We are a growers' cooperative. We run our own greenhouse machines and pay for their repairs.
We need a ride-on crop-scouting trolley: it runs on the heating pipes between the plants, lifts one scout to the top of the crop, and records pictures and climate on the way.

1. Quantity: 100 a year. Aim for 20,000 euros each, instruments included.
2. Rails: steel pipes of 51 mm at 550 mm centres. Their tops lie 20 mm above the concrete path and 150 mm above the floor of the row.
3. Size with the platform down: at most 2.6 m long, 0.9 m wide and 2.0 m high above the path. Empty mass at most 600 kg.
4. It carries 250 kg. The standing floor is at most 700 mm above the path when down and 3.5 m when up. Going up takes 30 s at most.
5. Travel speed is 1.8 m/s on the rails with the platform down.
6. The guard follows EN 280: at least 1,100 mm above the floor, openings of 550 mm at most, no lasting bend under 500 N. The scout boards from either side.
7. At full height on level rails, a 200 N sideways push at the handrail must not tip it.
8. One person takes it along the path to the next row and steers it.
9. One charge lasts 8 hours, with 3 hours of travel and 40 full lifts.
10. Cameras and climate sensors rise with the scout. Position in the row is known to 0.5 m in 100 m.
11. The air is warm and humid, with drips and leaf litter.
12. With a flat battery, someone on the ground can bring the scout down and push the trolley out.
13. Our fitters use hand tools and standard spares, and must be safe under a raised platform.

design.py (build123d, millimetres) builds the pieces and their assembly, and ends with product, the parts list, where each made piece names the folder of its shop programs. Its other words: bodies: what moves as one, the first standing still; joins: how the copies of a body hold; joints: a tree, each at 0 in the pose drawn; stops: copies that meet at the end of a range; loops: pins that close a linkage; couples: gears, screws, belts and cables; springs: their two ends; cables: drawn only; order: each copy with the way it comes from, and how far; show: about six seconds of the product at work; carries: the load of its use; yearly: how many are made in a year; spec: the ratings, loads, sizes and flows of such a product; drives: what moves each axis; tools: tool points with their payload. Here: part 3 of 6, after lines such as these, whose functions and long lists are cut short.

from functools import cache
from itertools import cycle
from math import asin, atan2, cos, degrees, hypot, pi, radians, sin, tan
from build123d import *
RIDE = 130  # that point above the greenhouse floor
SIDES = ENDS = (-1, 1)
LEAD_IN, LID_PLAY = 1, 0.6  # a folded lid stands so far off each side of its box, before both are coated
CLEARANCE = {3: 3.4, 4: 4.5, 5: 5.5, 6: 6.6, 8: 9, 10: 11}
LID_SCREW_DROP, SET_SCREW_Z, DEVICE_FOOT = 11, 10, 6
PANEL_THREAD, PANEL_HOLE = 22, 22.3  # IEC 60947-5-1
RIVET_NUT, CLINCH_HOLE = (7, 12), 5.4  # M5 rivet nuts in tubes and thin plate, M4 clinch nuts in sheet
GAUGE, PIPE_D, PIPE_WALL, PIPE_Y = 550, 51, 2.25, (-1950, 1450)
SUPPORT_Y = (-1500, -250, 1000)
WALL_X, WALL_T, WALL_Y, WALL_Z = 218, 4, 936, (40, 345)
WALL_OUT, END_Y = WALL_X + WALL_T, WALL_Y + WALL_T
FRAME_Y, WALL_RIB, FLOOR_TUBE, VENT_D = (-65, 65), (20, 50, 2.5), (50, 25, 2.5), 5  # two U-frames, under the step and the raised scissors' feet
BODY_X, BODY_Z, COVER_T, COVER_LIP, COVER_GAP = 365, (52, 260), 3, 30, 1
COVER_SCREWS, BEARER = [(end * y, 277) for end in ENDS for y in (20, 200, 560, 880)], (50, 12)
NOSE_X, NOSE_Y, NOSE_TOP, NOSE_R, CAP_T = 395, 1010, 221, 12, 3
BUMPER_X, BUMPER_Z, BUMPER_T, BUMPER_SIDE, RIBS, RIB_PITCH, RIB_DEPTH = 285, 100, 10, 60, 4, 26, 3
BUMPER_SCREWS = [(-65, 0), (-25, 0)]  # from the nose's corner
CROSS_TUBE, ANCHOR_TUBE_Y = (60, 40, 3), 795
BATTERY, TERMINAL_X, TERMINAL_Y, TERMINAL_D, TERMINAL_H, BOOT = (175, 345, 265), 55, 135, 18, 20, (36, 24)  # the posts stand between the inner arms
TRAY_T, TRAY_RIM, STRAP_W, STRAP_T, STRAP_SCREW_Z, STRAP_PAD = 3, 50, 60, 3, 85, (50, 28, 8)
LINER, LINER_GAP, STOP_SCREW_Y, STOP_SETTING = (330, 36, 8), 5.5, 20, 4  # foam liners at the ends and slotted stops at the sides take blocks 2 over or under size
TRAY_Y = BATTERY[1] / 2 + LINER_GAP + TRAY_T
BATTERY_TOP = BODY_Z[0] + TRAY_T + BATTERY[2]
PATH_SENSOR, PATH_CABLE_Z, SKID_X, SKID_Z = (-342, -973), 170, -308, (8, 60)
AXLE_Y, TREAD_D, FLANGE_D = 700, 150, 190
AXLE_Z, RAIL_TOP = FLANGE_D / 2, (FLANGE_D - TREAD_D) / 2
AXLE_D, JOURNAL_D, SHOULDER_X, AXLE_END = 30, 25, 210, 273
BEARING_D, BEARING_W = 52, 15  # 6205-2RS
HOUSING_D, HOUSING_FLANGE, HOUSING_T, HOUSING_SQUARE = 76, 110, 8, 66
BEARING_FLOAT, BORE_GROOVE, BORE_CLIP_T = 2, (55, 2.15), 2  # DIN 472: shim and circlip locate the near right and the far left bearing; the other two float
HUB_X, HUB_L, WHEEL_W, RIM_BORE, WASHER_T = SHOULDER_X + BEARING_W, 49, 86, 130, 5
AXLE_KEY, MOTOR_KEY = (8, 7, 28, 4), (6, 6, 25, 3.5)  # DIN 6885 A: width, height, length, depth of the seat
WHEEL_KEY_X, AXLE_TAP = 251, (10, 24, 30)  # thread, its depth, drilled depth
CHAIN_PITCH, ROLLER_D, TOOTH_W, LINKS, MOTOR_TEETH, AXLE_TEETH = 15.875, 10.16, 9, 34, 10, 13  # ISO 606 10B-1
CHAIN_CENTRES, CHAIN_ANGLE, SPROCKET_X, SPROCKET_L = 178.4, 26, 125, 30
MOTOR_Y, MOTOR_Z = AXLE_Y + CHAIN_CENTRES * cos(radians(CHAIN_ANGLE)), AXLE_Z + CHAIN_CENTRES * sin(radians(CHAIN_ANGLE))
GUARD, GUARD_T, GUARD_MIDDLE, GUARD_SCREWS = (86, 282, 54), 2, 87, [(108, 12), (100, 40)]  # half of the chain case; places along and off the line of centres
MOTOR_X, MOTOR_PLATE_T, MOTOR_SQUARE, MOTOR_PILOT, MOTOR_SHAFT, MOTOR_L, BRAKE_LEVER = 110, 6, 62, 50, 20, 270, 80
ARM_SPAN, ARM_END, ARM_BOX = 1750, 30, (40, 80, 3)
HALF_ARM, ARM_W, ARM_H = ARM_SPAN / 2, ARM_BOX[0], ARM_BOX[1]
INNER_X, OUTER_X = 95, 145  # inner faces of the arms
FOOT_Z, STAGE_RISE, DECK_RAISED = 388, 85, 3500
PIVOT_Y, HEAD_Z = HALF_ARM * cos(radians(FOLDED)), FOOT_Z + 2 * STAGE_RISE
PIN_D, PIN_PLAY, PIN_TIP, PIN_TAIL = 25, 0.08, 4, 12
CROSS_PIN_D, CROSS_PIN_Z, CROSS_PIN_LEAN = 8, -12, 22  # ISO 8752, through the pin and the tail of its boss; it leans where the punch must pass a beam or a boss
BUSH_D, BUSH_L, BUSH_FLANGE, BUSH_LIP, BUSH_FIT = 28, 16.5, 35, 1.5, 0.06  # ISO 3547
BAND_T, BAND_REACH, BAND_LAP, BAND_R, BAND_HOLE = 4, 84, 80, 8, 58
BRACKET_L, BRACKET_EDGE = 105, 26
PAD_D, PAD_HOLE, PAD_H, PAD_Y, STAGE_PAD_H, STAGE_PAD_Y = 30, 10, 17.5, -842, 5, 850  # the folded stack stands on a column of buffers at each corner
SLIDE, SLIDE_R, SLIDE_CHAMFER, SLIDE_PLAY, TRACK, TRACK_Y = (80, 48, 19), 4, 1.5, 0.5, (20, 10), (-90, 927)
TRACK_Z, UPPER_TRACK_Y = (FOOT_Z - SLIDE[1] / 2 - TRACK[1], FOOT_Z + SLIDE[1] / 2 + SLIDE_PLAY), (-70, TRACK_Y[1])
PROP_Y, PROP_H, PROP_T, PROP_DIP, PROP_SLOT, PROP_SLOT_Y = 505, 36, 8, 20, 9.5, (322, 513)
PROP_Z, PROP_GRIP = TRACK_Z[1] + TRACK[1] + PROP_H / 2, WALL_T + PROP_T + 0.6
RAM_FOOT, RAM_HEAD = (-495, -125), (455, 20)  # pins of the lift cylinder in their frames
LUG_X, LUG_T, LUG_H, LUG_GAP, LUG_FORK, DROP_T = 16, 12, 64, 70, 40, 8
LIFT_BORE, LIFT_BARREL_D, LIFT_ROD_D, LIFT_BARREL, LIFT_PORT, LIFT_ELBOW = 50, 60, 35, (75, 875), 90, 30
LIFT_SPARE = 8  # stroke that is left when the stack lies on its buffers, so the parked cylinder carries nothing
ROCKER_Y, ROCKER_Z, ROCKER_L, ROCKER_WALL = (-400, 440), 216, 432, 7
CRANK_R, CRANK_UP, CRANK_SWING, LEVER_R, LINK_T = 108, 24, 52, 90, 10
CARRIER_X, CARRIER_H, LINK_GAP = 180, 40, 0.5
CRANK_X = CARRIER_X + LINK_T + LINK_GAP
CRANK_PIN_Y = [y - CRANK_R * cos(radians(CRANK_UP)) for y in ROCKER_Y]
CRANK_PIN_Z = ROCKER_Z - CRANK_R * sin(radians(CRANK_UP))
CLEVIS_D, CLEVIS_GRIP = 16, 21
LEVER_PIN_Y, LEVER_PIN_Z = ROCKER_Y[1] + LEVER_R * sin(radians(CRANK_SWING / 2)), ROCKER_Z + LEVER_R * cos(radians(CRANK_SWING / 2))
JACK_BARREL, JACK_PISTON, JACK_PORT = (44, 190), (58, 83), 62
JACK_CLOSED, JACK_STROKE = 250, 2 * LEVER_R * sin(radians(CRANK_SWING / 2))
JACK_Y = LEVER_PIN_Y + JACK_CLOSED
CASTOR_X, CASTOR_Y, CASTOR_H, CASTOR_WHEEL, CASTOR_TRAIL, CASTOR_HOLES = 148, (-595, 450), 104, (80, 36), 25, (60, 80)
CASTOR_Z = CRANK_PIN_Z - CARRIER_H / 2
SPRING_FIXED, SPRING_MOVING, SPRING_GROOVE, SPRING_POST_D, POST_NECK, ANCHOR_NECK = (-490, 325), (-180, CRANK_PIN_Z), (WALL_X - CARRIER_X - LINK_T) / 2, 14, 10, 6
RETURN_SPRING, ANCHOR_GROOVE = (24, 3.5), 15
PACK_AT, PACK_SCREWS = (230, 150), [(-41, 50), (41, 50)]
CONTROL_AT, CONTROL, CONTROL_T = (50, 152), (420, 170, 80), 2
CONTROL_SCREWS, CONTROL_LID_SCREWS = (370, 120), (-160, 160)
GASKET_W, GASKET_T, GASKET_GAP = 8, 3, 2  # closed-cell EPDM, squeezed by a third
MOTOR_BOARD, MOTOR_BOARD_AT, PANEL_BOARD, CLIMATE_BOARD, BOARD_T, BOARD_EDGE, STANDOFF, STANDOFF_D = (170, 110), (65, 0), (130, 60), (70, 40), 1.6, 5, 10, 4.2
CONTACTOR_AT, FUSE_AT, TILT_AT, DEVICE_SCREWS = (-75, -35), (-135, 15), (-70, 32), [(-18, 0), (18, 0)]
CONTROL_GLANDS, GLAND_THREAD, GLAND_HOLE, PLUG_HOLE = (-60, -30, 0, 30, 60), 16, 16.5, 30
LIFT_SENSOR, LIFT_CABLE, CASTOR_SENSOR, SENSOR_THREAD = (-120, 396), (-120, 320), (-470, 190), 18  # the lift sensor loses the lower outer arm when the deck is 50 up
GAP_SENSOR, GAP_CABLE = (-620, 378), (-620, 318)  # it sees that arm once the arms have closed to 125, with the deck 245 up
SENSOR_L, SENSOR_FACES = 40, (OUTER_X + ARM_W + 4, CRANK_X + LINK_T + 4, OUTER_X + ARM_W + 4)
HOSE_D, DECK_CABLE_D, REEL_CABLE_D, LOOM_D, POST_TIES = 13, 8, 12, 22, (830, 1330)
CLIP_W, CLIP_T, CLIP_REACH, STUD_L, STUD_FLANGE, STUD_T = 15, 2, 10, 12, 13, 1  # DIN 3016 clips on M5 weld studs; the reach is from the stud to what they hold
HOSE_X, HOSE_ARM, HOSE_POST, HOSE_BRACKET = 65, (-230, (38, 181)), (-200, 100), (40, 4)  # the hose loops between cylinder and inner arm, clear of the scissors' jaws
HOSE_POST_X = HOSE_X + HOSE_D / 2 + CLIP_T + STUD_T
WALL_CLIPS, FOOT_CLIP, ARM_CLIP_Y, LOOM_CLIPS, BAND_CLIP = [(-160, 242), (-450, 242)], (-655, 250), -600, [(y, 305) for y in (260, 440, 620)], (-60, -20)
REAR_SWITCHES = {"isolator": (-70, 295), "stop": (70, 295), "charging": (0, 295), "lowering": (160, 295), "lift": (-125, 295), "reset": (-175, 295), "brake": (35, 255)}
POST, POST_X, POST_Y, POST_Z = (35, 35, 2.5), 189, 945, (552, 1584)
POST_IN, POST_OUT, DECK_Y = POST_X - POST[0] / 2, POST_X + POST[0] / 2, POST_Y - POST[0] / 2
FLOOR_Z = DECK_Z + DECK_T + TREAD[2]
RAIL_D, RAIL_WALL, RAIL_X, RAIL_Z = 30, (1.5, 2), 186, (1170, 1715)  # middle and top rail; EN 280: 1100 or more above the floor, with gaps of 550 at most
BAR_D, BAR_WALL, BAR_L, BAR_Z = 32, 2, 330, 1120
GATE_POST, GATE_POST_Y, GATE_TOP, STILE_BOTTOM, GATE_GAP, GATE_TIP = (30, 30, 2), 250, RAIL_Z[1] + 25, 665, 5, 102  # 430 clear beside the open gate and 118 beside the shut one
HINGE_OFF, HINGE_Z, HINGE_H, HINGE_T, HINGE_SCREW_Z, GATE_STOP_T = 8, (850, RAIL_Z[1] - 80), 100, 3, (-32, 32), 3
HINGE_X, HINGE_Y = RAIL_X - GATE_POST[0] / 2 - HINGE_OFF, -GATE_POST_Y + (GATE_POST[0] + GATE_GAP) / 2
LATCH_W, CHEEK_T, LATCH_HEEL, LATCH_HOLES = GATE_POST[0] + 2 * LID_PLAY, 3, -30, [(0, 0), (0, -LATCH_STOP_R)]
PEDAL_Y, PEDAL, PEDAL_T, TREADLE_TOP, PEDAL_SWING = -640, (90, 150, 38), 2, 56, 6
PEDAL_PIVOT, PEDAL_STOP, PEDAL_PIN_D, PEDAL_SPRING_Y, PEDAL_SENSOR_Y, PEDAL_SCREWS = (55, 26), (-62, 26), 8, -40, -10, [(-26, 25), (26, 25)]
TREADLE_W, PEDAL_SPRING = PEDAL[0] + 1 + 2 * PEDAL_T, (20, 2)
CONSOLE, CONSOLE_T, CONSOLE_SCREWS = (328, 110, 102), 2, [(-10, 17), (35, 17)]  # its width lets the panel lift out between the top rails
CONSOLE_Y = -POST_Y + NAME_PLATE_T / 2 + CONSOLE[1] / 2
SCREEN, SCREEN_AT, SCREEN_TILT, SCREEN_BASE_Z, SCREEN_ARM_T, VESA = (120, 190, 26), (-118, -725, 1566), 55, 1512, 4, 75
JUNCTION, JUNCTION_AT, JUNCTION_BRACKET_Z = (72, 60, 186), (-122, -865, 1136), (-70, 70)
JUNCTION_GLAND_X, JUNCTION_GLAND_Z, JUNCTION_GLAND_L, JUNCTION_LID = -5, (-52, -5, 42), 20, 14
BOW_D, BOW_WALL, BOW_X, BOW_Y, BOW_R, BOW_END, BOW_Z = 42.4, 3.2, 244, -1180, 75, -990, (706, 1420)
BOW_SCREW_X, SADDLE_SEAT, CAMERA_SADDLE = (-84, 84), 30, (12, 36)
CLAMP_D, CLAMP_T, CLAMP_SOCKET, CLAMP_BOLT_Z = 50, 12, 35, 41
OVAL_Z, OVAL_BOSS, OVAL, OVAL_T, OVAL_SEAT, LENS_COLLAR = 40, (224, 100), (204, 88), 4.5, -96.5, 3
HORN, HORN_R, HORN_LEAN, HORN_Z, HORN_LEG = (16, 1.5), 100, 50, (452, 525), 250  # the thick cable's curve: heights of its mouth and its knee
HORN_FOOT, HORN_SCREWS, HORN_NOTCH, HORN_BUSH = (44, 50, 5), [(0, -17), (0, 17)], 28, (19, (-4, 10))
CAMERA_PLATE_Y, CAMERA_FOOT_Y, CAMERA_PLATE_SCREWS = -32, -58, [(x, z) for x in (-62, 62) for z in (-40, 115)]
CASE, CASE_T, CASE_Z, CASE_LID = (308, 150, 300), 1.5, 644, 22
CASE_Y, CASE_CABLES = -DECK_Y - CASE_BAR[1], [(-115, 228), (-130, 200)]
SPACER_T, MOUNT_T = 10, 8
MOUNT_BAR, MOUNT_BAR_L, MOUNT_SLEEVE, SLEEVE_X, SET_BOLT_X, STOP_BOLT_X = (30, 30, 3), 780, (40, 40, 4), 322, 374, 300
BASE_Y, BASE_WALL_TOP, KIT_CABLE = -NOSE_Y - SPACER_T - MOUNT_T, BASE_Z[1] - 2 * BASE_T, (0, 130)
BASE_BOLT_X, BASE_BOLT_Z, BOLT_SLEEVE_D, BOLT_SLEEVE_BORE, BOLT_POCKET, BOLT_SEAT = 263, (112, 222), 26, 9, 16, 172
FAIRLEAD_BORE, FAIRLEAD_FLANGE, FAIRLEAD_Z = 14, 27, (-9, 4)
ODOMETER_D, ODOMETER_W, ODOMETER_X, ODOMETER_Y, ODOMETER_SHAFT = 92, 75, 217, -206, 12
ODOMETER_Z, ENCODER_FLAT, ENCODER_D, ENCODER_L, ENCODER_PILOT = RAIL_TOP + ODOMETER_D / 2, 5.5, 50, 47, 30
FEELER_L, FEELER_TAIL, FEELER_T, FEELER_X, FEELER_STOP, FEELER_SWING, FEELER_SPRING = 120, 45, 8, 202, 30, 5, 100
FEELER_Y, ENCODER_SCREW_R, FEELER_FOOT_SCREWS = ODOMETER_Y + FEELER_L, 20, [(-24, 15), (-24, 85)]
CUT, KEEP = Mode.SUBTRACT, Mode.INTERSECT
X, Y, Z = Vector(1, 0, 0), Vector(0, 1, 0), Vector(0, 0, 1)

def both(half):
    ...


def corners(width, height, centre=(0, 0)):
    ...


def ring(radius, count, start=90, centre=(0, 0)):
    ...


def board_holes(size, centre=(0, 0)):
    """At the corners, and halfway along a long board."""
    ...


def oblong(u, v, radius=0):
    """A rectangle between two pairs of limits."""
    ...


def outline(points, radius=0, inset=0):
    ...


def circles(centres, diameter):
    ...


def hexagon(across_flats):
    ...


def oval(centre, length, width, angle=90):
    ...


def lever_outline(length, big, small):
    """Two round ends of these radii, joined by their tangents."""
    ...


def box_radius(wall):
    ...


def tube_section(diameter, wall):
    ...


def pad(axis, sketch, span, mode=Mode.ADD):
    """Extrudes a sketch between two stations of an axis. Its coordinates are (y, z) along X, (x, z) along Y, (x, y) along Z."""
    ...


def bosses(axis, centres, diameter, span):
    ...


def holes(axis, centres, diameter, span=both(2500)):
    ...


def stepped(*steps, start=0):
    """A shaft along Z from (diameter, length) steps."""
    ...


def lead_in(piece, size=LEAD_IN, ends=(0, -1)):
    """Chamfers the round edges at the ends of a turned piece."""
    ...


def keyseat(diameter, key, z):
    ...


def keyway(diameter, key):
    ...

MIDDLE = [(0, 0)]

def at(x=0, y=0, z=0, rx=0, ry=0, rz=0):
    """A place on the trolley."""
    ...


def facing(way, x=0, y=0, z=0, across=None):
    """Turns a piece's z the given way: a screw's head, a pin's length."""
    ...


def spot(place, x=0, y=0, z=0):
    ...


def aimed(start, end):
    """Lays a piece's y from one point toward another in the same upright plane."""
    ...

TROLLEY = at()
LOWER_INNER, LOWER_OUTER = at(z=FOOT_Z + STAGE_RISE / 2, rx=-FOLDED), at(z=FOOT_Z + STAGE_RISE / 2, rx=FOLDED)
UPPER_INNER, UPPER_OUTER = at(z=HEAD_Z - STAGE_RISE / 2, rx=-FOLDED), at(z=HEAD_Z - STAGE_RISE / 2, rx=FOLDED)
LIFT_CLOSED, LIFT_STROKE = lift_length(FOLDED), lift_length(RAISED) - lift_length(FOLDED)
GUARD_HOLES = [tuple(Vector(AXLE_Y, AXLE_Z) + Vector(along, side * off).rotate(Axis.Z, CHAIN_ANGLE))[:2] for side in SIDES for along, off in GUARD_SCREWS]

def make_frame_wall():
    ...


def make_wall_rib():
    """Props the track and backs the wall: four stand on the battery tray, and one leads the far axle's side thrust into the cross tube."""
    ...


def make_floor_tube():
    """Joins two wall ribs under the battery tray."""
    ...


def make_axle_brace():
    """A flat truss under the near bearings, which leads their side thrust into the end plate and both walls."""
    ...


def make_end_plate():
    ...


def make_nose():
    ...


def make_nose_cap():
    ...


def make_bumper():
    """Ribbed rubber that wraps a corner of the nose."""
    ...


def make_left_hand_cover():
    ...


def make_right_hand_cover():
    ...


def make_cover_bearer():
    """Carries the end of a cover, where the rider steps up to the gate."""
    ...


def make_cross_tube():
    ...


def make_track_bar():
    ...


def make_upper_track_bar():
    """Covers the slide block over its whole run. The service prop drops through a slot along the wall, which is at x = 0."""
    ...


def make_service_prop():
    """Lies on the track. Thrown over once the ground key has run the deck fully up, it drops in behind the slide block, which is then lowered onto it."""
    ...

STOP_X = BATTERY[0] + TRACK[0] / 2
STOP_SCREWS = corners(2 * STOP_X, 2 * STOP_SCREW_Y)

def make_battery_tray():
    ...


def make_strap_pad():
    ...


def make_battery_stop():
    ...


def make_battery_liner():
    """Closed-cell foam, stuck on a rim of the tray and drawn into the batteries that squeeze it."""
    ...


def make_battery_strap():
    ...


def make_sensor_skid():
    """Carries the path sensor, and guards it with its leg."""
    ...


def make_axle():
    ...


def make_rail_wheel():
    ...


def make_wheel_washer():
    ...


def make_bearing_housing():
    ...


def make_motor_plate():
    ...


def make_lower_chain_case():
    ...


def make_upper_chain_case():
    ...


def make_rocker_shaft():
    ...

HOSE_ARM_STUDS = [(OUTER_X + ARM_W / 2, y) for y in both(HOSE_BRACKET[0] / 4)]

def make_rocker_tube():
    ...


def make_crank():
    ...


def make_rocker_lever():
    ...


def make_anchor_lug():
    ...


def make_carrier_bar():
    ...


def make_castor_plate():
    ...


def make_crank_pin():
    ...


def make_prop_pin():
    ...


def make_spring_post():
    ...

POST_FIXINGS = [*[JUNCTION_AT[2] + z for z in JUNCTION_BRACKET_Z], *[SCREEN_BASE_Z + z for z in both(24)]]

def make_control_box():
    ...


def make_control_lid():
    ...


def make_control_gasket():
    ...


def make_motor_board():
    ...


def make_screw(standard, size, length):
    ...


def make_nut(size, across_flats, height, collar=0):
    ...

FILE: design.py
@cache
def make_round(*steps, start=0, bore=0, crown=0):
    """Bought pieces that are round: (diameter, length) steps, a bore, a rounded top."""
    with BuildPart() as piece:
        stepped(*steps, start=start)
        if crown:
            fillet(piece.edges().group_by(Axis.Z)[-1], crown)
        if bore:
            holes(Z, MIDDLE, bore)
    return piece.part


@cache
def make_clip(groove, outside, thickness):
    with BuildPart() as clip:
        pad(Z, tube_section(outside, (outside - groove) / 2), (0, thickness))
        pad(Z, oblong((0, outside), both(0.42 * groove)), (0, thickness), CUT)
    return clip.part


@cache
def make_circlip(inside, outside, thickness):  # its lugs are left off
    with BuildPart() as clip:
        pad(Z, tube_section(outside, (outside - inside) / 2), (0, thickness))
        pad(Z, oblong((0, outside), both(0.06 * inside)), (0, thickness), CUT)
    return clip.part


@cache
def make_key(width, height, length, depth):
    with BuildPart() as key:
        pad(X, oval((0, 0), length, width), (-depth, height - depth))
    return key.part


@cache
def make_tension_spring(span, diameter, wire, neck):  # its coils are drawn as a sleeve
    """Its eyes lie in the grooves of two anchors that are span apart along y."""
    eye = (diameter - wire) / 2
    inward = eye - wire / 2 - neck / 2
    with BuildPart() as spring:
        pad(Y, tube_section(diameter, wire), (inward + eye, span - inward - eye))
        for centre, coil in ((inward, inward + eye), (span - inward, span - inward - eye)):
            pad(X, Pos(centre, 0) * tube_section(diameter, wire), both(wire / 2))
            pad(X, oblong((coil - wire / 2, coil + wire / 2), both(eye)), both(wire / 2))
    return spring.part


# ---------------------------------------------------------------- bought: drive
@cache
def make_gearmotor():
    with BuildPart() as motor:
        stepped((84, 40), (100, MOTOR_L - 125), (90, 75), (104, 10), (MOTOR_PILOT, 4), start=-MOTOR_L)  # brake, motor, gearbox, flange, pilot
        pad(Z, oblong(both(25), (40, 72), 5), (-215, -160))
        for z in (14, 56):  # the brake's release lever, and the abutment of its pull cable
            pad(Z, oblong((-BRAKE_LEVER - 6, -35), both(6), 3), (z - MOTOR_L, z + 5 - MOTOR_L))
        holes(Z, MIDDLE, MOTOR_SHAFT, (-40, 4))
        holes(Z, corners(MOTOR_SQUARE, MOTOR_SQUARE), 8, (-14, 0))
    return motor.part


@cache
def make_gearmotor_shaft():
    with BuildPart() as shaft:
        stepped((MOTOR_SHAFT - 0.04, 86), start=-40)
        lead_in(shaft)
        keyseat(MOTOR_SHAFT, MOTOR_KEY, SPROCKET_X + SPROCKET_L / 2 - MOTOR_X)
    return shaft.part


def pitch_radius(teeth):
    return teeth * CHAIN_PITCH / (2 * pi)


CHAIN_WRAP = degrees(asin((pitch_radius(AXLE_TEETH) - pitch_radius(MOTOR_TEETH)) / CHAIN_CENTRES))
CHAIN_RUN = CHAIN_CENTRES * cos(radians(CHAIN_WRAP))
AXLE_PHASE = CHAIN_ANGLE + 90 - CHAIN_WRAP  # a roller sits where the upper run meets the axle sprocket
MOTOR_PHASE = AXLE_PHASE - degrees(-CHAIN_RUN % CHAIN_PITCH / pitch_radius(MOTOR_TEETH))


@cache
def make_sprocket(teeth, bore, key, phase):
    radius, seat = pitch_radius(teeth), ROLLER_D / 2 + 0.1
    with BuildPart() as sprocket:
        with BuildSketch(Plane.XY.offset(SPROCKET_L - TOOTH_W)):
            Circle(radius + 4)
            with PolarLocations(radius, teeth, phase):
                Circle(seat, mode=CUT)
                Polygon((-1.5, -seat + 0.3), (5, -seat - 2.8), (5, seat + 2.8), (-1.5, seat - 0.3), align=None, mode=CUT)
        extrude(amount=TOOTH_W)
        stepped((round(2 * radius - 16), SPROCKET_L))
        holes(Z, MIDDLE, bore)
        keyway(bore, key)
        holes(Y, [(0, SET_SCREW_Z)], 6, (-radius, 0))
    return sprocket.part


@cache
def make_chain():
    big, small = pitch_radius(AXLE_TEETH), pitch_radius(MOTOR_TEETH)
    path = lever_outline(CHAIN_CENTRES, big, small).wire()
    first = path.param_at_point(Vector(big, 0).rotate(Axis.Z, 90 - CHAIN_WRAP))
    with BuildPart() as chain:
        for side in SIDES:
            pad(Z, lever_outline(CHAIN_CENTRES, big + 7, small + 7), (side * 4.8, side * 8))
        pad(Z, lever_outline(CHAIN_CENTRES, big - 7, small - 7), both(8), CUT)
        bosses(Z, [path @ ((first + k / LINKS) % 1) for k in range(LINKS)], ROLLER_D, both(9))
    return chain.part


# ---------------------------------------------------------------- bought: hydraulics and castors
def cylinder_eye(y, toward):
    pad(X, oval((y + toward * 16, 0), 80, 48, 0), both(LUG_X - LINK_GAP))
    holes(X, [(y, 0)], PIN_D)


def cylinder_fork(y, toward):
    pad(X, oval((y + toward * 19, 0), 70, 32, 0), both(CLEVIS_GRIP / 2 - 0.2))
    pad(X, oblong((y - 34, y + 34), both(20)), both(LINK_T / 2 + 0.25), CUT)
    holes(X, [(y, 0)], CLEVIS_D)


@cache
def make_lift_barrel():
    with BuildPart() as barrel:
        cylinder_eye(0, 1)
        pad(X, oblong((30, LIFT_BARREL[0]), both(24)), both(LUG_X - LINK_GAP))
        bosses(Y, MIDDLE, LIFT_BARREL_D, LIFT_BARREL)
        bosses(X, [(LIFT_PORT, 0)], 24, (0, HOSE_X + 12))  # G1/4 port with the hose-burst valve, and its elbow
        bosses(Y, [(HOSE_X, 0)], 17, (LIFT_PORT, LIFT_PORT + LIFT_ELBOW))
        holes(Y, MIDDLE, LIFT_BORE, (LIFT_BARREL[0] + 40 - LIFT_SPARE, LIFT_BARREL[0] + 80 + LIFT_STROKE))
        holes(Y, MIDDLE, LIFT_ROD_D + 0.1, (LIFT_BARREL[0] + 40, LIFT_BARREL[1]))
    return barrel.part


@cache
def make_lift_rod():
    with BuildPart() as rod:
        bosses(Y, MIDDLE, LIFT_BORE - 0.1, (LIFT_BARREL[0] + 40, LIFT_BARREL[0] + 80))
        bosses(Y, MIDDLE, LIFT_ROD_D, (LIFT_BARREL[0] + 80, LIFT_CLOSED - 46))
        cylinder_eye(LIFT_CLOSED, -1)
    return rod.part


@cache
def make_jack_barrel():
    with BuildPart() as barrel:
        cylinder_fork(0, 1)
        bosses(Y, MIDDLE, 42, JACK_BARREL)
        bosses(X, [(JACK_PORT, 0)], 18, (0, 34))  # G1/4 port
        holes(Y, MIDDLE, 32, (JACK_PISTON[0], JACK_PISTON[1] + JACK_STROKE))
        holes(Y, MIDDLE, 20.1, (JACK_PISTON[0], JACK_BARREL[1]))
    return barrel.part


@cache
def make_jack_rod():
    with BuildPart() as rod:
        cylinder_fork(JACK_CLOSED, -1)
        bosses(Y, MIDDLE, 31.9, JACK_PISTON)
        bosses(Y, MIDDLE, 20, (JACK_PISTON[1], JACK_CLOSED - 46))
    return rod.part


@cache
def make_power_pack():
    axis = [(68, 0)]
    with BuildPart() as pack:
        pad(Y, oblong((0, 128), both(62), 4), both(55))  # manifold
        bosses(Y, axis, 112, (-245, -55))  # motor
        bosses(Y, axis, 124, (55, 315))  # tank
        fillet(pack.edges().group_by(Axis.Y)[0] + pack.edges().group_by(Axis.Y)[-1], 12)
        bosses(Z, [(95, -28), (95, 28)], 34, (60, 100))  # lowering and change-over valves
        bosses(Z, [(55, -28)], 24, (60, 80))  # lowering flow regulator
        bosses(Z, [(55, 28)], 24, (60, 96))  # hand-lowering valve, worked by a pull cable
        bosses(Z, [(16, -28)], 20, (60, 100))  # pressure sensor in the lift's port
        bosses(Z, [(16, 0)], 26, (60, 80))  # hand pump
        pad(Z, Pos(16, 0) * tube_section(20, 3), (80, 102))  # its socket
        bosses(Y, [(122, -52)], 13.5, (65, 365))  # its lever, in two clips on the tank
        for y in (100, 270):
            pad(Y, oval((116, -46), 34, 18, -45), (y, y + 12))
        bosses(Z, [(68, -150)], 44, (50, 92))  # start relay
        bosses(Z, [(68, 250)], 36, (55, 85))  # filler and breather
        holes(X, PACK_SCREWS, 10, (0, 20))
    return pack.part


def castor_top():
    pad(Z, oblong(both(CASTOR_HOLES[0] / 2 + 11), both(CASTOR_HOLES[1] / 2 + 11), 8), (-3, 0))
    holes(Z, corners(*CASTOR_HOLES), CLEARANCE[8])


CASTOR_AXLE = CASTOR_WHEEL[0] / 2 - CASTOR_H


def castor_legs(top, trail):
    half = CASTOR_WHEEL[1] / 2 + 0.5
    pad(Y, outline([(-26, top), (-26, top - 8), (trail - 10, CASTOR_AXLE - 11), (trail + 12, CASTOR_AXLE - 11), (28, top)]), both(half + 3))
    pad(Y, oblong(both(60), (-CASTOR_H, top - 4)), both(half), CUT)
    bosses(Y, [(trail, CASTOR_AXLE)], 12, both(half + 6))


@cache
def make_fixed_castor():
    with BuildPart() as castor:
        castor_top()
        castor_legs(-3, 0)
    return castor.part


@cache
def make_swivel_head():
    with BuildPart() as head:
        castor_top()
        stepped((62, 13), start=-16)
        holes(Z, MIDDLE, 30.1, (-16, -4))
        holes(Z, MIDDLE, 50.1, (-10, -4))
    return head.part


@cache
def make_swivel_fork():
    with BuildPart() as fork:
        castor_legs(-16.1, CASTOR_TRAIL)
        stepped((30, 6.2), (50, 5.9), start=-16.1)
    return fork.part


@cache
def make_castor_wheel():
    with BuildPart() as wheel:
        stepped(CASTOR_WHEEL, start=-CASTOR_WHEEL[1] / 2)
        fillet(wheel.edges().filter_by(GeomType.CIRCLE), 4)
        holes(Z, MIDDLE, 12.1)
    return wheel.part


# ---------------------------------------------------------------- bought: electrics and fittings
def make_panel_unit(*head, crown):
    """A 22 mm panel device: contact block, threaded neck, bezel and head."""
    return make_round((19, 25), (PANEL_THREAD, 14), (29, 3), *head, start=-39, crown=crown)


def make_grommet(sheet, hole=GLAND_HOLE, lip=4.5):
    return make_round((hole + lip, 2), (hole, sheet), (hole + 4.5, 2), start=-2, bore=hole - 3.5)


@cache
def make_cable_gland():
    with BuildPart() as gland:
        stepped((GLAND_THREAD, 8), (15.2, 5.5), (21.2, 19.5), start=-8)
        fillet(gland.edges().group_by(Axis.Z)[-1], 3)
        pad(Z, hexagon(19), (0, 3.5))
        holes(Z, MIDDLE, 10.2)
    return gland.part


@cache
def make_cable_tie(width, height, wall, cable):
    """Drawn round a hollow section and the cable that lies on its +x face."""
    with BuildSketch() as bundle:
        RectangleRounded(width, height, box_radius(wall))
        Polygon((width / 2, box_radius(wall) - height / 2), (width / 2 + cable, -cable / 2), (width / 2 + cable, cable / 2), (width / 2, height / 2 - box_radius(wall)), align=None)
    with BuildPart() as tie:
        pad(Z, offset(bundle.sketch, 1.2, mode=Mode.PRIVATE), both(2.4))
        pad(Z, bundle.sketch, both(2.4), CUT)
    return tie.part


@cache
def make_p_clip(diameter):
    """Its tab lies on z = 0, and what it holds runs along y."""
    centre = (CLIP_REACH + diameter / 2, CLIP_T + diameter / 2)
    with BuildPart() as clip:
        pad(Z, oblong((-CLIP_W / 2, centre[0]), both(CLIP_W / 2)), (0, CLIP_T))
        bosses(Y, [centre], diameter + 2 * CLIP_T, both(CLIP_W / 2))
        holes(Y, [centre], diameter)
        holes(Z, MIDDLE, CLEARANCE[5])
    return clip.part


@cache
def make_cable_stop():
    """Clamped on the reel's cable, it hands the reel's pull to the end of the horn."""
    with BuildPart() as stop:
        Sphere(REEL_CABLE_D)
        holes(Z, MIDDLE, REEL_CABLE_D)
    return stop.part


@cache
def make_horn_bush():
    """It lines the horn's mouth, and is stretched by 0.5 over the tube."""
    with BuildPart() as bush:
        bosses(Z, MIDDLE, *HORN_BUSH)
        holes(Z, MIDDLE, REEL_CABLE_D)
        fillet(bush.edges().group_by(Axis.Z)[0], 1.5)
        pad(Z, tube_section(HORN[0] - 0.5, HORN[1] - 0.25), (0, HORN_BUSH[1][1]), CUT)
    return bush.part


@cache
def make_fairlead():
    """Its bore flares to both ends, with the least radius that the cable may be bent to."""
    flare = 3 * REEL_CABLE_D
    with BuildPart() as fairlead:
        add(make_round((PANEL_THREAD, -FAIRLEAD_Z[0]), (FAIRLEAD_FLANGE, FAIRLEAD_Z[1]), start=FAIRLEAD_Z[0], crown=3))
        bore = oblong((0, FAIRLEAD_BORE), FAIRLEAD_Z) - circles([(FAIRLEAD_BORE / 2 + flare, sum(FAIRLEAD_Z) / 2)], 2 * flare)
        revolve(Plane.XZ * bore, Axis.Z, mode=CUT)
        fillet([fairlead.faces().sort_by(Axis.Z)[end].inner_wires()[0].edge() for end in (0, -1)], 1.5)
    return fairlead.part


@cache
def make_encoder():
    with BuildPart() as encoder:
        stepped((ENCODER_D, ENCODER_L), (ENCODER_PILOT, 4), start=-ENCODER_L)
        holes(Z, MIDDLE, ODOMETER_SHAFT, (-25, 4))
        holes(Z, ring(ENCODER_SCREW_R, 3, 0), 3, (-6, 0))
    return encoder.part


@cache
def make_encoder_shaft():
    with BuildPart() as shaft:
        stepped((ODOMETER_SHAFT - 0.04, 65), start=-25)
        pad(Z, oblong(both(ODOMETER_SHAFT), (-ODOMETER_SHAFT, -ENCODER_FLAT)), (18, 40), CUT)
    return shaft.part


@cache
def make_battery():
    with BuildPart() as battery:
        pad(Z, oblong(both(BATTERY[0] / 2), both(BATTERY[1] / 2), 8), (0, BATTERY[2]))
        chamfer(battery.edges().group_by(Axis.Z)[0], 3)
        bosses(Z, [(TERMINAL_X - BATTERY[0] / 2, y) for y in both(TERMINAL_Y)], TERMINAL_D, (BATTERY[2], BATTERY[2] + TERMINAL_H))
    return battery.part


@cache
def make_terminal_fuse():
    with BuildPart() as holder:
        pad(Z, oblong(both(BOOT[0] / 2), (-BOOT[0] / 2, 55), 6), (0, BOOT[1]))
        holes(Z, MIDDLE, TERMINAL_D, (0, TERMINAL_H))
    return holder.part


@cache
def make_terminal_clamp():
    with BuildPart() as clamp:
        add(make_round(BOOT, crown=6))
        holes(Z, MIDDLE, TERMINAL_D, (0, TERMINAL_H))
    return clamp.part


@cache
def make_footed_unit(width, depth, height, foot):
    """A device that two studs hold by its foot."""
    with BuildPart() as unit:
        pad(Z, oblong(both(25), both(depth / 2), 3), (0, foot))
        pad(Z, oblong(both(width / 2), both(depth / 2), 3), (0, height))
        holes(Z, DEVICE_SCREWS, CLEARANCE[4])
    return unit.part


@cache
def make_boxed_unit(width, depth, height, thread, fixings=tuple(DEVICE_SCREWS), fins=0, way=0):
    """A device with tapped holes in its back."""
    with BuildPart() as unit:
        pad(Z, oblong(both(width / 2), both(depth / 2), 5), (0, height))
        for k in range(fins):
            pad(Y, Pos((k - (fins - 1) / 2) * 12, height) * oblong(both(4), both(height / 4)), both(depth), CUT)
        holes(Z, fixings, thread, (0, 10))
        if way:
            holes(Z, MIDDLE, way, (0, height - 4))
    return unit.part


@cache
def make_camera(lens):
    length = CAMERA_PLATE_Y - OVAL_SEAT + OVAL_T
    with BuildPart() as camera:
        add(make_boxed_unit(48, 44, 30, 4))
        stepped((30, 10), (lens, length - 43), (lens - 12, 7), start=30)
        fillet(camera.edges().group_by(Axis.Z)[-1], 6.5)
    return camera.part


@cache
def make_cable_reel():
    with BuildPart() as reel:
        stepped((80, 70), (215, 90))
        fillet(reel.edges().group_by(Axis.Z)[-1], 15)
        holes(Z, DEVICE_SCREWS, 5, (0, 10))
    return reel.part


@cache
def make_junction_box():
    half = [size / 2 for size in JUNCTION]
    with BuildPart() as box:
        pad(Y, oblong(both(half[0]), both(half[2]), 5), both(half[1]))
        pad(Y, oblong(both(half[0] + 1), both(half[2] + 1)) - oblong(both(half[0] - 1), both(half[2] - 1), 4), (JUNCTION_LID - half[1], JUNCTION_LID + 1 - half[1]), CUT)  # the lid's seam
        for z in JUNCTION_GLAND_Z:
            pad(Y, Pos(JUNCTION_GLAND_X, z) * hexagon(22), (-half[1] - 13, 0))
            bosses(Y, [(JUNCTION_GLAND_X, z)], 17, (-half[1] - JUNCTION_GLAND_L, 0))
        pad(Z, Pos(X=JUNCTION_GLAND_X) * hexagon(30), both(half[2] + 13))
        bosses(Z, [(JUNCTION_GLAND_X, 0)], 26, both(half[2] + JUNCTION_GLAND_L))
        holes(Y, [(0, z) for z in JUNCTION_BRACKET_Z], 5, (half[1] - 10, half[1]))
    return box.part


SCREEN_PLACE = Location(Vector(SCREEN_AT) - Vector(-POST_IN, -POST_Y, SCREEN_BASE_Z), (0, SCREEN_TILT, 0))  # from the foot of its arm


@cache
def make_screen_arm():
    foot, head = Vector(26, 0, 0), (SCREEN_PLACE * Pos(0, 0, -26)).position
    with BuildPart() as plate:
        pad(Z, oblong(both(VESA / 2 + 8), both(VESA / 2 + 8), 8), (-SCREEN_ARM_T, 0))  # VESA 75
        stepped((14, 20), start=-24)
        holes(Z, corners(VESA, VESA), CLEARANCE[4])
    with BuildPart() as arm:
        pad(X, oval((0, 0), 66, 26), (0, SCREEN_ARM_T))
        bosses(X, MIDDLE, 14, (0, foot.X))
        holes(X, [(0, z - SCREEN_BASE_Z) for z in POST_FIXINGS[2:]], CLEARANCE[5])
        extrude(Plane(foot, z_dir=head - foot) * circles(MIDDLE, 22), (head - foot).length)
        with Locations(foot, head):
            Cylinder(15, 30)
        add(SCREEN_PLACE * plate.part)
    return arm.part


@cache
def make_hinge_leaf(side):
    """side -1: the post's leaf, with the pin; side 1: the gate's leaf, with the spring barrel."""
    middle, screw = HINGE_H / 4, side * (GATE_POST[0] + GATE_GAP) / 2
    with BuildPart() as leaf:
        pad(Z, oblong((HINGE_OFF - HINGE_T, HINGE_OFF), (side * 7, side * 30)), both(HINGE_H / 2))
        for span in [both(middle - 0.1)] if side > 0 else [(-HINGE_H / 2, -middle), (middle, HINGE_H / 2)]:
            bosses(Z, MIDDLE, 14, span)
            pad(Z, oblong((HINGE_OFF - HINGE_T, HINGE_OFF), (0, side * 8)), span)
        holes(X, [(screw, z) for z in HINGE_SCREW_Z], CLEARANCE[5])
        if side > 0:
            holes(Z, MIDDLE, 8.1)
        else:
            bosses(Z, MIDDLE, 8, both(middle))
    return leaf.part


@cache
def make_tube_cap():
    size, _, wall = GATE_POST
    with BuildPart() as cap:
        pad(Z, oblong(both(size / 2), both(size / 2), box_radius(wall)), (0, 4))
        pad(Z, oblong(both(size / 2 - wall), both(size / 2 - wall), box_radius(wall) - wall), (-12, 0))
    return cap.part


# ---------------------------------------------------------------- the greenhouse's rails
PIPE_Z = RIDE + RAIL_TOP - PIPE_D / 2


@cache
def make_pipe():
    with BuildPart() as pipe:
        pad(Y, tube_section(PIPE_D, PIPE_WALL), PIPE_Y)
    return pipe.part


@cache
def make_pipe_support():
    with BuildPart() as support:
        pad(Z, oblong(both(GAUGE / 2 + 50), both(45), 8), (0, 3))
        for x in both(GAUGE / 2):
            pad(Y, outline([(x - 35, 0), (x + 35, 0), (x + 18, PIPE_Z - 14), (x - 18, PIPE_Z - 14)]), both(3))
        holes(Y, [(x, PIPE_Z) for x in both(GAUGE / 2)], PIPE_D)
    return support.part


# ---------------------------------------------------------------- assembly
def hand(side):
    """Degrees that turn a right-hand or far copy into the left-hand or near one."""
    return 90 - 90 * side


def clip_at(frame, normal, across, point, diameter):
    """The stud of a clip on a face, where a hose or cable passes over this point."""
    return frame * facing(normal, *(Vector(point) + normal * STUD_T - across * (CLIP_REACH + diameter / 2)), across)


PIVOTS = [frame * facing(side * X, side * INNER_X, y, across=way) for frame, y, way in (
    (at(z=FOOT_Z), -PIVOT_Y, -Y), (LOWER_INNER, 0, Z), (UPPER_INNER, HALF_ARM, Z), (LOWER_INNER, -HALF_ARM, Z.rotate(Axis.X, -CROSS_PIN_LEAN)), (UPPER_INNER, 0, Z),
    (UPPER_INNER, -HALF_ARM, -Y.rotate(Axis.X, CROSS_PIN_LEAN))) for side in SIDES]  # each x points the way that its cross pin is driven from
STAGE_PADS = [frame * Pos(side * (x + ARM_W / 2), end * STAGE_PAD_Y, ARM_H / 2) for frame, x, end in ((LOWER_INNER, INNER_X, -1), (LOWER_INNER, INNER_X, 1), (LOWER_OUTER, OUTER_X, 1)) for side in SIDES]
RAM_ENDS = [LOWER_INNER * Pos(0, *RAM_FOOT) * Rot(Z=180), UPPER_OUTER * Pos(0, *RAM_HEAD)]
RAM_PINS = [end * facing(X, -LUG_X - LUG_T, across=-Z) for end in RAM_ENDS]
RAM = aimed(*map(spot, RAM_ENDS))
ROCKERS = [at(0, y, ROCKER_Z) for y in ROCKER_Y]
ROCKER_SHAFTS = [rocker * facing(X, -WALL_OUT, across=-Z) for rocker in ROCKERS]
JACK = at(0, JACK_Y, LEVER_PIN_Z, rx=180)
CRANK_PINS = [at(0, y, CRANK_PIN_Z) * facing(side * X, side * CARRIER_X) for y in CRANK_PIN_Y for side in SIDES] + [JACK * facing(X, 0.2 - CLEVIS_GRIP / 2, y) for y in (0, JACK_CLOSED)]
SWIVELS, FIXED_CASTORS = [[at(side * CASTOR_X, y, CASTOR_Z) for y in CASTOR_Y] for side in SIDES]  # the fixed pair's axles are in line, so the trolley steers
CASTOR_AXLES = [castor * facing(Y, trail, 0, CASTOR_AXLE) for pair, trail in ((SWIVELS, CASTOR_TRAIL), (FIXED_CASTORS, 0)) for castor in pair]
RETURN_SPRINGS = [[spot(TROLLEY, side * (WALL_X - SPRING_GROOVE), *end) for end in (SPRING_FIXED, SPRING_MOVING)] for side in SIDES]
AXLES = [at(0, end * AXLE_Y, AXLE_Z) for end in ENDS]
AXLE_ENDS = [axle * facing(side * X) for axle in AXLES for side in SIDES]
DRIVEN_AXLE, MOTOR = AXLE_ENDS[-1], at(0, MOTOR_Y, MOTOR_Z) * facing(X)
NOSE_CORNERS = [at(rz=hand(end)) * Location((side * NOSE_X, NOSE_Y, BUMPER_Z), (0, hand(side), 0)) for end in ENDS for side in SIDES]
PACK, CONTROL_BOX = at(WALL_OUT, *PACK_AT), at(-WALL_OUT, *CONTROL_AT) * facing(-X)
GLANDS = [CONTROL_BOX * facing(end * X, end * CONTROL[0] / 2, y, CONTROL[2] / 2) for end in ENDS for y in CONTROL_GLANDS]
DECK_SOCKET = GLANDS.pop(3)
TILT_SENSOR = CONTROL_BOX * facing(-Y, TILT_AT[0], CONTROL[1] / 2, TILT_AT[1])
DEVICE_STUDS = [device * Pos(u, v) for device in (CONTROL_BOX * Pos(*CONTACTOR_AT), CONTROL_BOX * Pos(*FUSE_AT), TILT_SENSOR) for u, v in DEVICE_SCREWS]
LID_FIXINGS = [CONTROL_BOX * facing(side * Y, u, side * CONTROL[1] / 2, CONTROL[2] - LID_SCREW_DROP) for side in SIDES for u in CONTROL_LID_SCREWS]

PROP_PINS = [at(side * WALL_OUT, PROP_Y, PROP_Z) * facing(-side * X) for side in SIDES]
CHAIN_CASE = at(WALL_X - GUARD[0] / 2, AXLE_Y, AXLE_Z, rx=CHAIN_ANGLE) * Pos(Y=GUARD_MIDDLE)
SENSORS = [at(0, *sensor) * facing(-X) for sensor in (LIFT_SENSOR, CASTOR_SENSOR, GAP_SENSOR)]
REAR_PANEL = {name: at(x, END_Y, z) * facing(Y) for name, (x, z) in REAR_SWITCHES.items()}
HOSE_ARM_SEAT = LOWER_OUTER * Pos(0, HOSE_ARM[0], -ARM_H / 2 - STUD_T)
HOSE_CLIPS = [*[clip_at(TROLLEY, X, Z, (WALL_OUT, *place), HOSE_D) for place in WALL_CLIPS], clip_at(TROLLEY, -X, -Z, (WALL_X, *FOOT_CLIP), HOSE_D),
              clip_at(LOWER_OUTER, X, -Z, (OUTER_X + ARM_W, ARM_CLIP_Y, 0), HOSE_D), clip_at(HOSE_ARM_SEAT, -Z, X, (HOSE_X, 0, -HOSE_BRACKET[1]), HOSE_D),
              clip_at(LOWER_INNER, -X, Z, (HOSE_POST_X, *HOSE_POST), HOSE_D)]
LOOM = [clip_at(TROLLEY, X, -Z, (-WALL_X, *place), LOOM_D) for place in LOOM_CLIPS]
KNEE_CLIP = clip_at(LOWER_OUTER, -Y, -Z, (BAND_CLIP[0], HALF_ARM + BAND_REACH - BAND_T, BAND_CLIP[1]), DECK_CABLE_D)
CLIPS, HOSE_ARM_FIXINGS = [*HOSE_CLIPS, *LOOM, KNEE_CLIP], [HOSE_ARM_SEAT * facing(-Z, x, y) for x, y in HOSE_ARM_STUDS]
GATES = [at(rz=hand(side)) for side in (1, -1)]
HINGES = [gate * Pos(HINGE_X, HINGE_Y, z) for gate in GATES for z in HINGE_Z]
LATCHES = [gate * Pos(RAIL_X, GATE_POST_Y, RAIL_Z[1]) for gate in GATES]
LATCH_PINS = [latch * facing(X, -LATCH_W / 2 - CHEEK_T, *hole) for latch in LATCHES for hole in LATCH_HOLES]
BAR_ENDS = [at(0, end * POST_Y, BAR_Z) * facing(side * X) for end in ENDS for side in SIDES]
FOOT_PEDAL, DESK = at(0, PEDAL_Y, FLOOR_Z), at(0, CONSOLE_Y, POST_Z[1])
PEDAL_PINS = [FOOT_PEDAL * facing(X, -TREADLE_W / 2, *pin) for pin in (PEDAL_PIVOT, PEDAL_STOP)]
PANEL, SCREEN_FOOT = DESK * Pos(Z=CONSOLE[2] + CONSOLE_T), at(-POST_IN, -POST_Y, SCREEN_BASE_Z)
PANEL_FIXINGS = [DESK * facing(side * X, side * CONSOLE[0] / 2, y, z) for side in SIDES for y, z in CONSOLE_SCREWS]
CAMERA, POD = [at(0, BOW_Y, z) for z in BOW_Z]
BOW_ENDS = [at(side * BOW_X, BOW_END - CLAMP_SOCKET / 2, z) * facing(-side * X) for z in BOW_Z for side in SIDES]
SADDLES = [bow * facing(way, x) for bow, way in ((CAMERA, Y), (POD, -Z)) for x in BOW_SCREW_X]
CLAMP_BOLTS = [[at(0, -POST_Y, z + way * up * CLAMP_BOLT_Z) * facing(side * X) for z, up in zip(BOW_Z, (1, -1)) for side in SIDES] for way in (1, -1)]
BOX, BASE = at(0, CASE_Y, CASE_Z), at(0, BASE_Y)
MOUNT = at(0, BASE_Y + MOUNT_T + MOUNT_BAR[0] / 2, NOSE_TOP + MOUNT_SLEEVE[1] / 2)
MOUNT_BAR_TOP = MOUNT_SLEEVE[2] + MOUNT_BAR[1] - MOUNT_SLEEVE[1] / 2
BASE_BOLTS = [BASE * facing(-Y, side * BASE_BOLT_X, 0, z, side * X) for side in SIDES for z in BASE_BOLT_Z[::-1]]
FEELER = BASE * Pos(FEELER_X, FEELER_Y, ODOMETER_Z)
FEELER_ARM = FEELER * Pos(X=0.1)
ENCODER = FEELER_ARM * facing(X, y=-FEELER_L)
FEELER_SPRING_ENDS = [spot(FEELER, ANCHOR_GROOVE, FEELER_TAIL, z) for z in (FEELER_SPRING, 0)]

if __name__ == "__main__":
    cap, button, hexagon_bolt, tapping, grub = [lambda size, length, standard=s: make_screw(standard, size, length) for s in ("ISO4762", "ISO7380", "ISO4017", "TAPPING", "ISO4026")]
    bush = make_round((BUSH_FLANGE, BUSH_LIP), (BUSH_D + BUSH_FIT, BUSH_L - BUSH_LIP), start=-BUSH_LIP, bore=PIN_D)
    anchor = make_round((5, 7.5), (9, 5), (ANCHOR_NECK, 4), (9, 4), (ANCHOR_NECK, 4), (9, 2), start=-7.5)
    standoff, panel_nut = make_round((STANDOFF_D, STANDOFF), bore=3), make_nut(PANEL_THREAD, 27, 5)
    rest_pad, stage_pad = [make_round((PAD_HOLE + 3, 4), (PAD_HOLE, ARM_BOX[2]), (PAD_D, height), start=-4 - ARM_BOX[2], crown=2) for height in (PAD_H, STAGE_PAD_H)]
    rivet_nut, clinch_nut, weld_nut = make_round(RIVET_NUT, bore=5), make_round((CLINCH_HOLE, 0.9), (7.9, 2), start=-0.9, bore=4), make_nut(8, 14, 6.5)
    assembly = Compound(children=[
        *[Pos(Y=y) * make_pipe_support() for y in SUPPORT_Y],  # Pipe support
        *[Pos(side * GAUGE / 2, 0, PIPE_Z) * make_pipe() for side in SIDES],  # Pipe

        *[at(side * (WALL_X + WALL_T / 2)) * make_frame_wall() for side in SIDES],  # Frame wall
        *[at(side * (WALL_X - WALL_RIB[0] / 2), y, rz=hand(side)) * make_wall_rib() for side in SIDES for y in FRAME_Y],  # Wall rib
        at(WALL_RIB[1] / 2 - WALL_X, ANCHOR_TUBE_Y - (CROSS_TUBE[0] + WALL_RIB[0]) / 2, rz=90) * make_wall_rib(),  # Wall rib-5
        at(0, -END_Y, BODY_Z[0]) * make_axle_brace(),  # Axle brace-1
        *[at(0, y, BODY_Z[0] - FLOOR_TUBE[1] / 2) * make_floor_tube() for y in FRAME_Y],  # Floor tube
        *[at(0, end * END_Y, rz=hand(end)) * make_end_plate() for end in ENDS],  # End plate
        *[at(0, end * END_Y, rz=hand(end)) * make_nose() for end in ENDS],  # Nose
        *[at(0, end * END_Y, NOSE_TOP - CAP_T, rz=hand(end)) * make_nose_cap() for end in ENDS],  # Nose cap
        at(0, -PIVOT_Y, FOOT_Z + BRACKET_EDGE - ARM_H - CROSS_TUBE[1] / 2) * make_cross_tube(),  # Cross tube-1
        at(0, ANCHOR_TUBE_Y, LEVER_PIN_Z) * make_cross_tube(),  # Cross tube-2
        *[at(side * (WALL_X - TRACK[0] / 2), 0, TRACK_Z[0]) * make_track_bar() for side in SIDES],  # Track bar
        *[at(side * WALL_X, 0, TRACK_Z[1] + TRACK[1] / 2, ry=hand(side)) * make_upper_track_bar() for side in SIDES],  # Upper track bar
        *[pin * make_prop_pin() for pin in PROP_PINS],  # Prop pin
        *[at(side * (WALL_X - (PROP_GRIP - WALL_T) / 2), PROP_Y, PROP_Z) * make_service_prop() for side in SIDES],  # Service prop
        *[pin * Pos(Z=PROP_GRIP) * make_clip(12, 23, 1.3) for pin in PROP_PINS],  # Prop clip
        *[at(0, y, BODY_Z[1] - COVER_T, rz=hand(side)) * make_cover_bearer() for side in SIDES for y in FRAME_Y],  # Cover bearer
        at(z=BODY_Z[0]) * make_battery_tray(),  # Battery tray-1
        *[at(0, end * TRAY_Y, STRAP_SCREW_Z) * facing(end * Y) * make_strap_pad() for end in ENDS],  # Strap pad
        *[at(x, 0, BODY_Z[0] + TRAY_T) * make_battery_stop() for x in both(STOP_X)],  # Battery stop
        *[at(x, y, BODY_Z[0]) * facing(-Z) * button(8, 12) for x, y in STOP_SCREWS],  # Battery stop screw
        *[at(0, end * (TRAY_Y - TRAY_T), BODY_Z[0] + TRAY_RIM - LINER[1] / 2 - 3) * facing(-end * Y) * make_battery_liner() for end in ENDS],  # Battery liner
        at(MOTOR_X, MOTOR_Y, MOTOR_Z) * make_motor_plate(),  # Motor plate-1
        at(0, JACK_Y, LEVER_PIN_Z) * make_anchor_lug(),  # Anchor lug-1
        at(*PATH_SENSOR) * make_sensor_skid(),  # Sensor skid-1
        *[at(side * WALL_OUT, rz=hand(side)) * make_left_hand_cover() for side in SIDES],  # Left hand cover
        *[at(side * WALL_OUT, rz=hand(side)) * make_right_hand_cover() for side in SIDES],  # Right hand cover
        *[at(side * (WALL_OUT + COVER_T), y, z) * facing(side * X) * button(5, 16) for side in SIDES for y, z in COVER_SCREWS],  # Cover screw
        *[at(side * WALL_OUT, y, z) * facing(-side * X) * rivet_nut for side in SIDES for y, z in COVER_SCREWS],  # Cover nut
        *[corner * make_bumper() for corner in NOSE_CORNERS],  # Bumper
        *[corner * facing(Y, x, BUMPER_T / 2, z) * button(6, 16) for corner in NOSE_CORNERS for x, z in BUMPER_SCREWS],  # Bumper screw
        *[corner * facing(-Y, x, -WALL_T, z) * make_nut(6, 11, 5) for corner in NOSE_CORNERS for x, z in BUMPER_SCREWS],  # Bumper nut

        *[axle * facing(X) * make_axle() for axle in AXLES],  # Axle
        *[end * Pos(Z=WALL_OUT) * make_bearing_housing() for end in AXLE_ENDS],  # Bearing housing
        *[end * facing(-Z, u, v, WALL_X) * cap(8, 12) for end in AXLE_ENDS for u, v in corners(HOUSING_SQUARE, HOUSING_SQUARE)],  # Housing screw
        *[end * Pos(Z=SHOULDER_X) * make_round((BEARING_D, BEARING_W), bore=34.1) for end in AXLE_ENDS],  # Bearing outer ring
        *[end * Pos(Z=SHOULDER_X) * make_round((33.6, BEARING_W), bore=JOURNAL_D) for end in AXLE_ENDS],  # Bearing inner ring
        *[end * Pos(Z=SHOULDER_X - BEARING_FLOAT) * make_round((BEARING_D - 0.2, BEARING_FLOAT), bore=42) for end in AXLE_ENDS[1:3]],  # Bearing shim
        *[end * Pos(Z=HUB_X) * make_circlip(BEARING_D - 6, BORE_GROOVE[0], BORE_CLIP_T) for end in AXLE_ENDS[1:3]],  # Bearing circlip
        *[end * Pos(JOURNAL_D / 2, 0, WHEEL_KEY_X) * make_key(*AXLE_KEY) for end in AXLE_ENDS],  # Axle key
        DRIVEN_AXLE * Pos(AXLE_D / 2, 0, SPROCKET_X + SPROCKET_L / 2) * make_key(*AXLE_KEY),  # Axle key-5
        *[end * Pos(Z=HUB_X) * make_rail_wheel() for end in AXLE_ENDS],  # Rail wheel
        *[end * Pos(Z=HUB_X + HUB_L) * make_wheel_washer() for end in AXLE_ENDS],  # Wheel washer
        *[end * Pos(Z=HUB_X + HUB_L + WASHER_T) * cap(10, 25) for end in AXLE_ENDS],  # Wheel screw
        DRIVEN_AXLE * Pos(Z=SPROCKET_X) * make_sprocket(AXLE_TEETH, AXLE_D, AXLE_KEY, AXLE_PHASE),  # Axle sprocket-1
        MOTOR * Pos(Z=MOTOR_X) * make_gearmotor(),  # Gearmotor-1
        MOTOR * Pos(Z=MOTOR_X) * make_gearmotor_shaft(),  # Gearmotor shaft-1
        *[MOTOR * Pos(u, v, MOTOR_X + MOTOR_PLATE_T) * cap(8, 16) for u, v in corners(MOTOR_SQUARE, MOTOR_SQUARE)],  # Motor screw
        MOTOR * Pos(MOTOR_SHAFT / 2, 0, SPROCKET_X + SPROCKET_L / 2) * make_key(*MOTOR_KEY),  # Motor key-1
        MOTOR * Pos(Z=SPROCKET_X) * make_sprocket(MOTOR_TEETH, MOTOR_SHAFT, MOTOR_KEY, MOTOR_PHASE),  # Motor sprocket-1
        *[shaft * facing(-Y, 0, -d / 2 - 6, SPROCKET_X + SET_SCREW_Z) * grub(6, 6) for shaft, d in ((DRIVEN_AXLE, AXLE_D), (MOTOR, MOTOR_SHAFT))],  # Sprocket screw
        DRIVEN_AXLE * Location((0, 0, SPROCKET_X + SPROCKET_L - TOOTH_W / 2), (0, 0, CHAIN_ANGLE)) * make_chain(),  # Chain-1
        CHAIN_CASE * Pos(Z=-GUARD[2]) * make_lower_chain_case(),  # Lower chain case-1
        CHAIN_CASE * Rot(Y=180) * Pos(Z=-GUARD[2]) * make_upper_chain_case(),  # Upper chain case-1
        *[at(WALL_OUT, y, z) * facing(X) * tapping(3.5, 9.5) for y, z in GUARD_HOLES],  # Guard screw

        *[at(side * (CARRIER_X + LINK_T / 2), 0, CRANK_PIN_Z) * make_carrier_bar() for side in SIDES],  # Carrier bar
        *[at(0, y, CASTOR_Z) * make_castor_plate() for y in CASTOR_Y],  # Castor plate
        *[castor * make_swivel_head() for castor in SWIVELS],  # Swivel head
        *[castor * make_swivel_fork() for castor in SWIVELS],  # Swivel fork
        *[axle * make_castor_wheel() for axle in CASTOR_AXLES[:2]],  # Swivel wheel
        *[castor * make_fixed_castor() for castor in FIXED_CASTORS],  # Fixed castor
        *[axle * make_castor_wheel() for axle in CASTOR_AXLES[2:]],  # Fixed castor wheel
        *[castor * facing(-Z, x, y, -3) * button(8, 12) for castor in SWIVELS + FIXED_CASTORS for x, y in corners(*CASTOR_HOLES)],  # Castor screw
        *[rocker * facing(X) * make_rocker_tube() for rocker in ROCKERS],  # Rocker tube
        *[rocker * Location((side * (CRANK_X + LINK_T / 2), 0, 0), (180 + CRANK_UP, 0, 0)) * make_crank() for rocker in ROCKERS for side in SIDES],  # Crank
        ROCKERS[1] * Rot(X=90 - CRANK_SWING / 2) * make_rocker_lever(),  # Rocker lever-1
        *[shaft * make_rocker_shaft() for shaft in ROCKER_SHAFTS],  # Rocker shaft
        JACK * make_jack_barrel(),  # Transfer cylinder-1
        JACK * make_jack_rod(),  # Transfer rod-1
        *[pin * make_crank_pin() for pin in CRANK_PINS],  # Crank pin
        *[pin * Pos(Z=CLEVIS_GRIP) * make_clip(12, 23, 1.3) for pin in CRANK_PINS],  # Crank clip
        *[at(side * WALL_X, *SPRING_FIXED) * facing(-side * X) * make_spring_post() for side in SIDES],  # Spring post
        *[at(side * (CARRIER_X + LINK_T), *SPRING_MOVING) * facing(side * X) * make_spring_post() for side in SIDES],  # Spring post
        *[aimed(*ends) * make_tension_spring((Vector(SPRING_FIXED) - Vector(SPRING_MOVING)).length, *RETURN_SPRING, POST_NECK) for ends in RETURN_SPRINGS],  # Return spring

        PACK * make_power_pack(),  # Power pack-1
        *[PACK * facing(-X, -WALL_T, y, z) * cap(10, 20) for y, z in PACK_SCREWS],  # Pack screw
        *[at(side * BATTERY[0] / 2, 0, BODY_Z[0] + TRAY_T, rz=hand(side)) * make_battery() for side in SIDES],  # Battery
        at(-TERMINAL_X, TERMINAL_Y, BATTERY_TOP) * make_terminal_fuse(),  # Terminal fuse-1
        *[at(side * TERMINAL_X, end * TERMINAL_Y, BATTERY_TOP) * make_terminal_clamp() for side, end in ((-1, -1), (1, -1), (1, 1))],  # Terminal clamp
        at(z=BODY_Z[0]) * make_battery_strap(),  # Battery strap-1
        *[at(0, end * (TRAY_Y + STRAP_PAD[2] + STRAP_T), STRAP_SCREW_Z) * facing(end * Y) * button(6, 10) for end in ENDS],  # Strap screw
        CONTROL_BOX * make_control_box(),  # Control box-1
        *[CONTROL_BOX * Pos(u, v, CONTROL_T) * button(4, 6) for u, v in corners(*CONTROL_SCREWS)],  # Control box screw
        *[CONTROL_BOX * Pos(u, v) * standoff for u, v in board_holes(MOTOR_BOARD, MOTOR_BOARD_AT)],  # Standoff
        CONTROL_BOX * Pos(*MOTOR_BOARD_AT, STANDOFF) * make_motor_board(),  # Motor board-1
        *[CONTROL_BOX * Pos(u, v, STANDOFF + BOARD_T) * button(3, 6) for u, v in board_holes(MOTOR_BOARD, MOTOR_BOARD_AT)],  # Board screw
        CONTROL_BOX * Pos(*CONTACTOR_AT, CONTROL_T) * make_footed_unit(24, 62, 62, DEVICE_FOOT),  # Contactor-1
        CONTROL_BOX * Pos(*FUSE_AT, CONTROL_T) * make_footed_unit(24, 80, 28, DEVICE_FOOT),  # Fuse block-1
        TILT_SENSOR * Pos(Z=CONTROL_T) * make_footed_unit(24, 36, 16, DEVICE_FOOT),  # Tilt sensor-1
        *[stud * make_round((4, 15)) for stud in DEVICE_STUDS],  # Device stud
        *[stud * Pos(Z=CONTROL_T + DEVICE_FOOT) * make_nut(4, 7, 3.2, 1.8) for stud in DEVICE_STUDS],  # Device nut
        *[gland * make_cable_gland() for gland in GLANDS],  # Cable gland
        DECK_SOCKET * make_round((GLAND_THREAD, 8), (20, 4), (18, 36), start=-8, bore=10.2, crown=2),  # Deck socket-1
        *[gland * facing(-Z, z=-CONTROL_T) * make_nut(GLAND_THREAD, 20, 5) for gland in [DECK_SOCKET, *GLANDS]],  # Gland nut
        *[fixing * facing(-Z, z=-CONTROL_T) * clinch_nut for fixing in LID_FIXINGS + PANEL_FIXINGS],  # Clinch nut
        CONTROL_BOX * Location((0, 0, CONTROL[2] + 2 * CONTROL_T), (0, 180, 0)) * make_control_lid(),  # Control lid-1
        CONTROL_BOX * Pos(Z=CONTROL[2] + GASKET_GAP) * make_control_gasket(),  # Control gasket-1
        *[fixing * Pos(Z=LID_PLAY + CONTROL_T) * button(4, 8) for fixing in LID_FIXINGS],  # Control lid screw
        *[sensor * Pos(Z=face) * make_round((SENSOR_THREAD, SENSOR_L)) for sensor, face in zip(SENSORS, SENSOR_FACES)],  # Proximity sensor
        *[sensor * Pos(Z=WALL_OUT) * make_nut(SENSOR_THREAD, 24, 4) for sensor in SENSORS],  # Sensor nut
        at(*PATH_SENSOR, SKID_Z[1] - WALL_T) * facing(-Z) * make_round((30, 40), (36, 34), start=-40, crown=3),  # Path sensor-1
        *[at(x, y, z) * facing(Y) * make_grommet(WALL_T, lip=1.5) for x, y, z in ((PATH_SENSOR[0], -END_Y, PATH_CABLE_Z), (KIT_CABLE[0], -NOSE_Y, KIT_CABLE[1]))],  # Frame grommet
        *[at(-WALL_X, *way) * facing(-X) * make_grommet(WALL_T, lip=1.5) for way in (LIFT_CABLE, GAP_CABLE)],  # Frame grommet
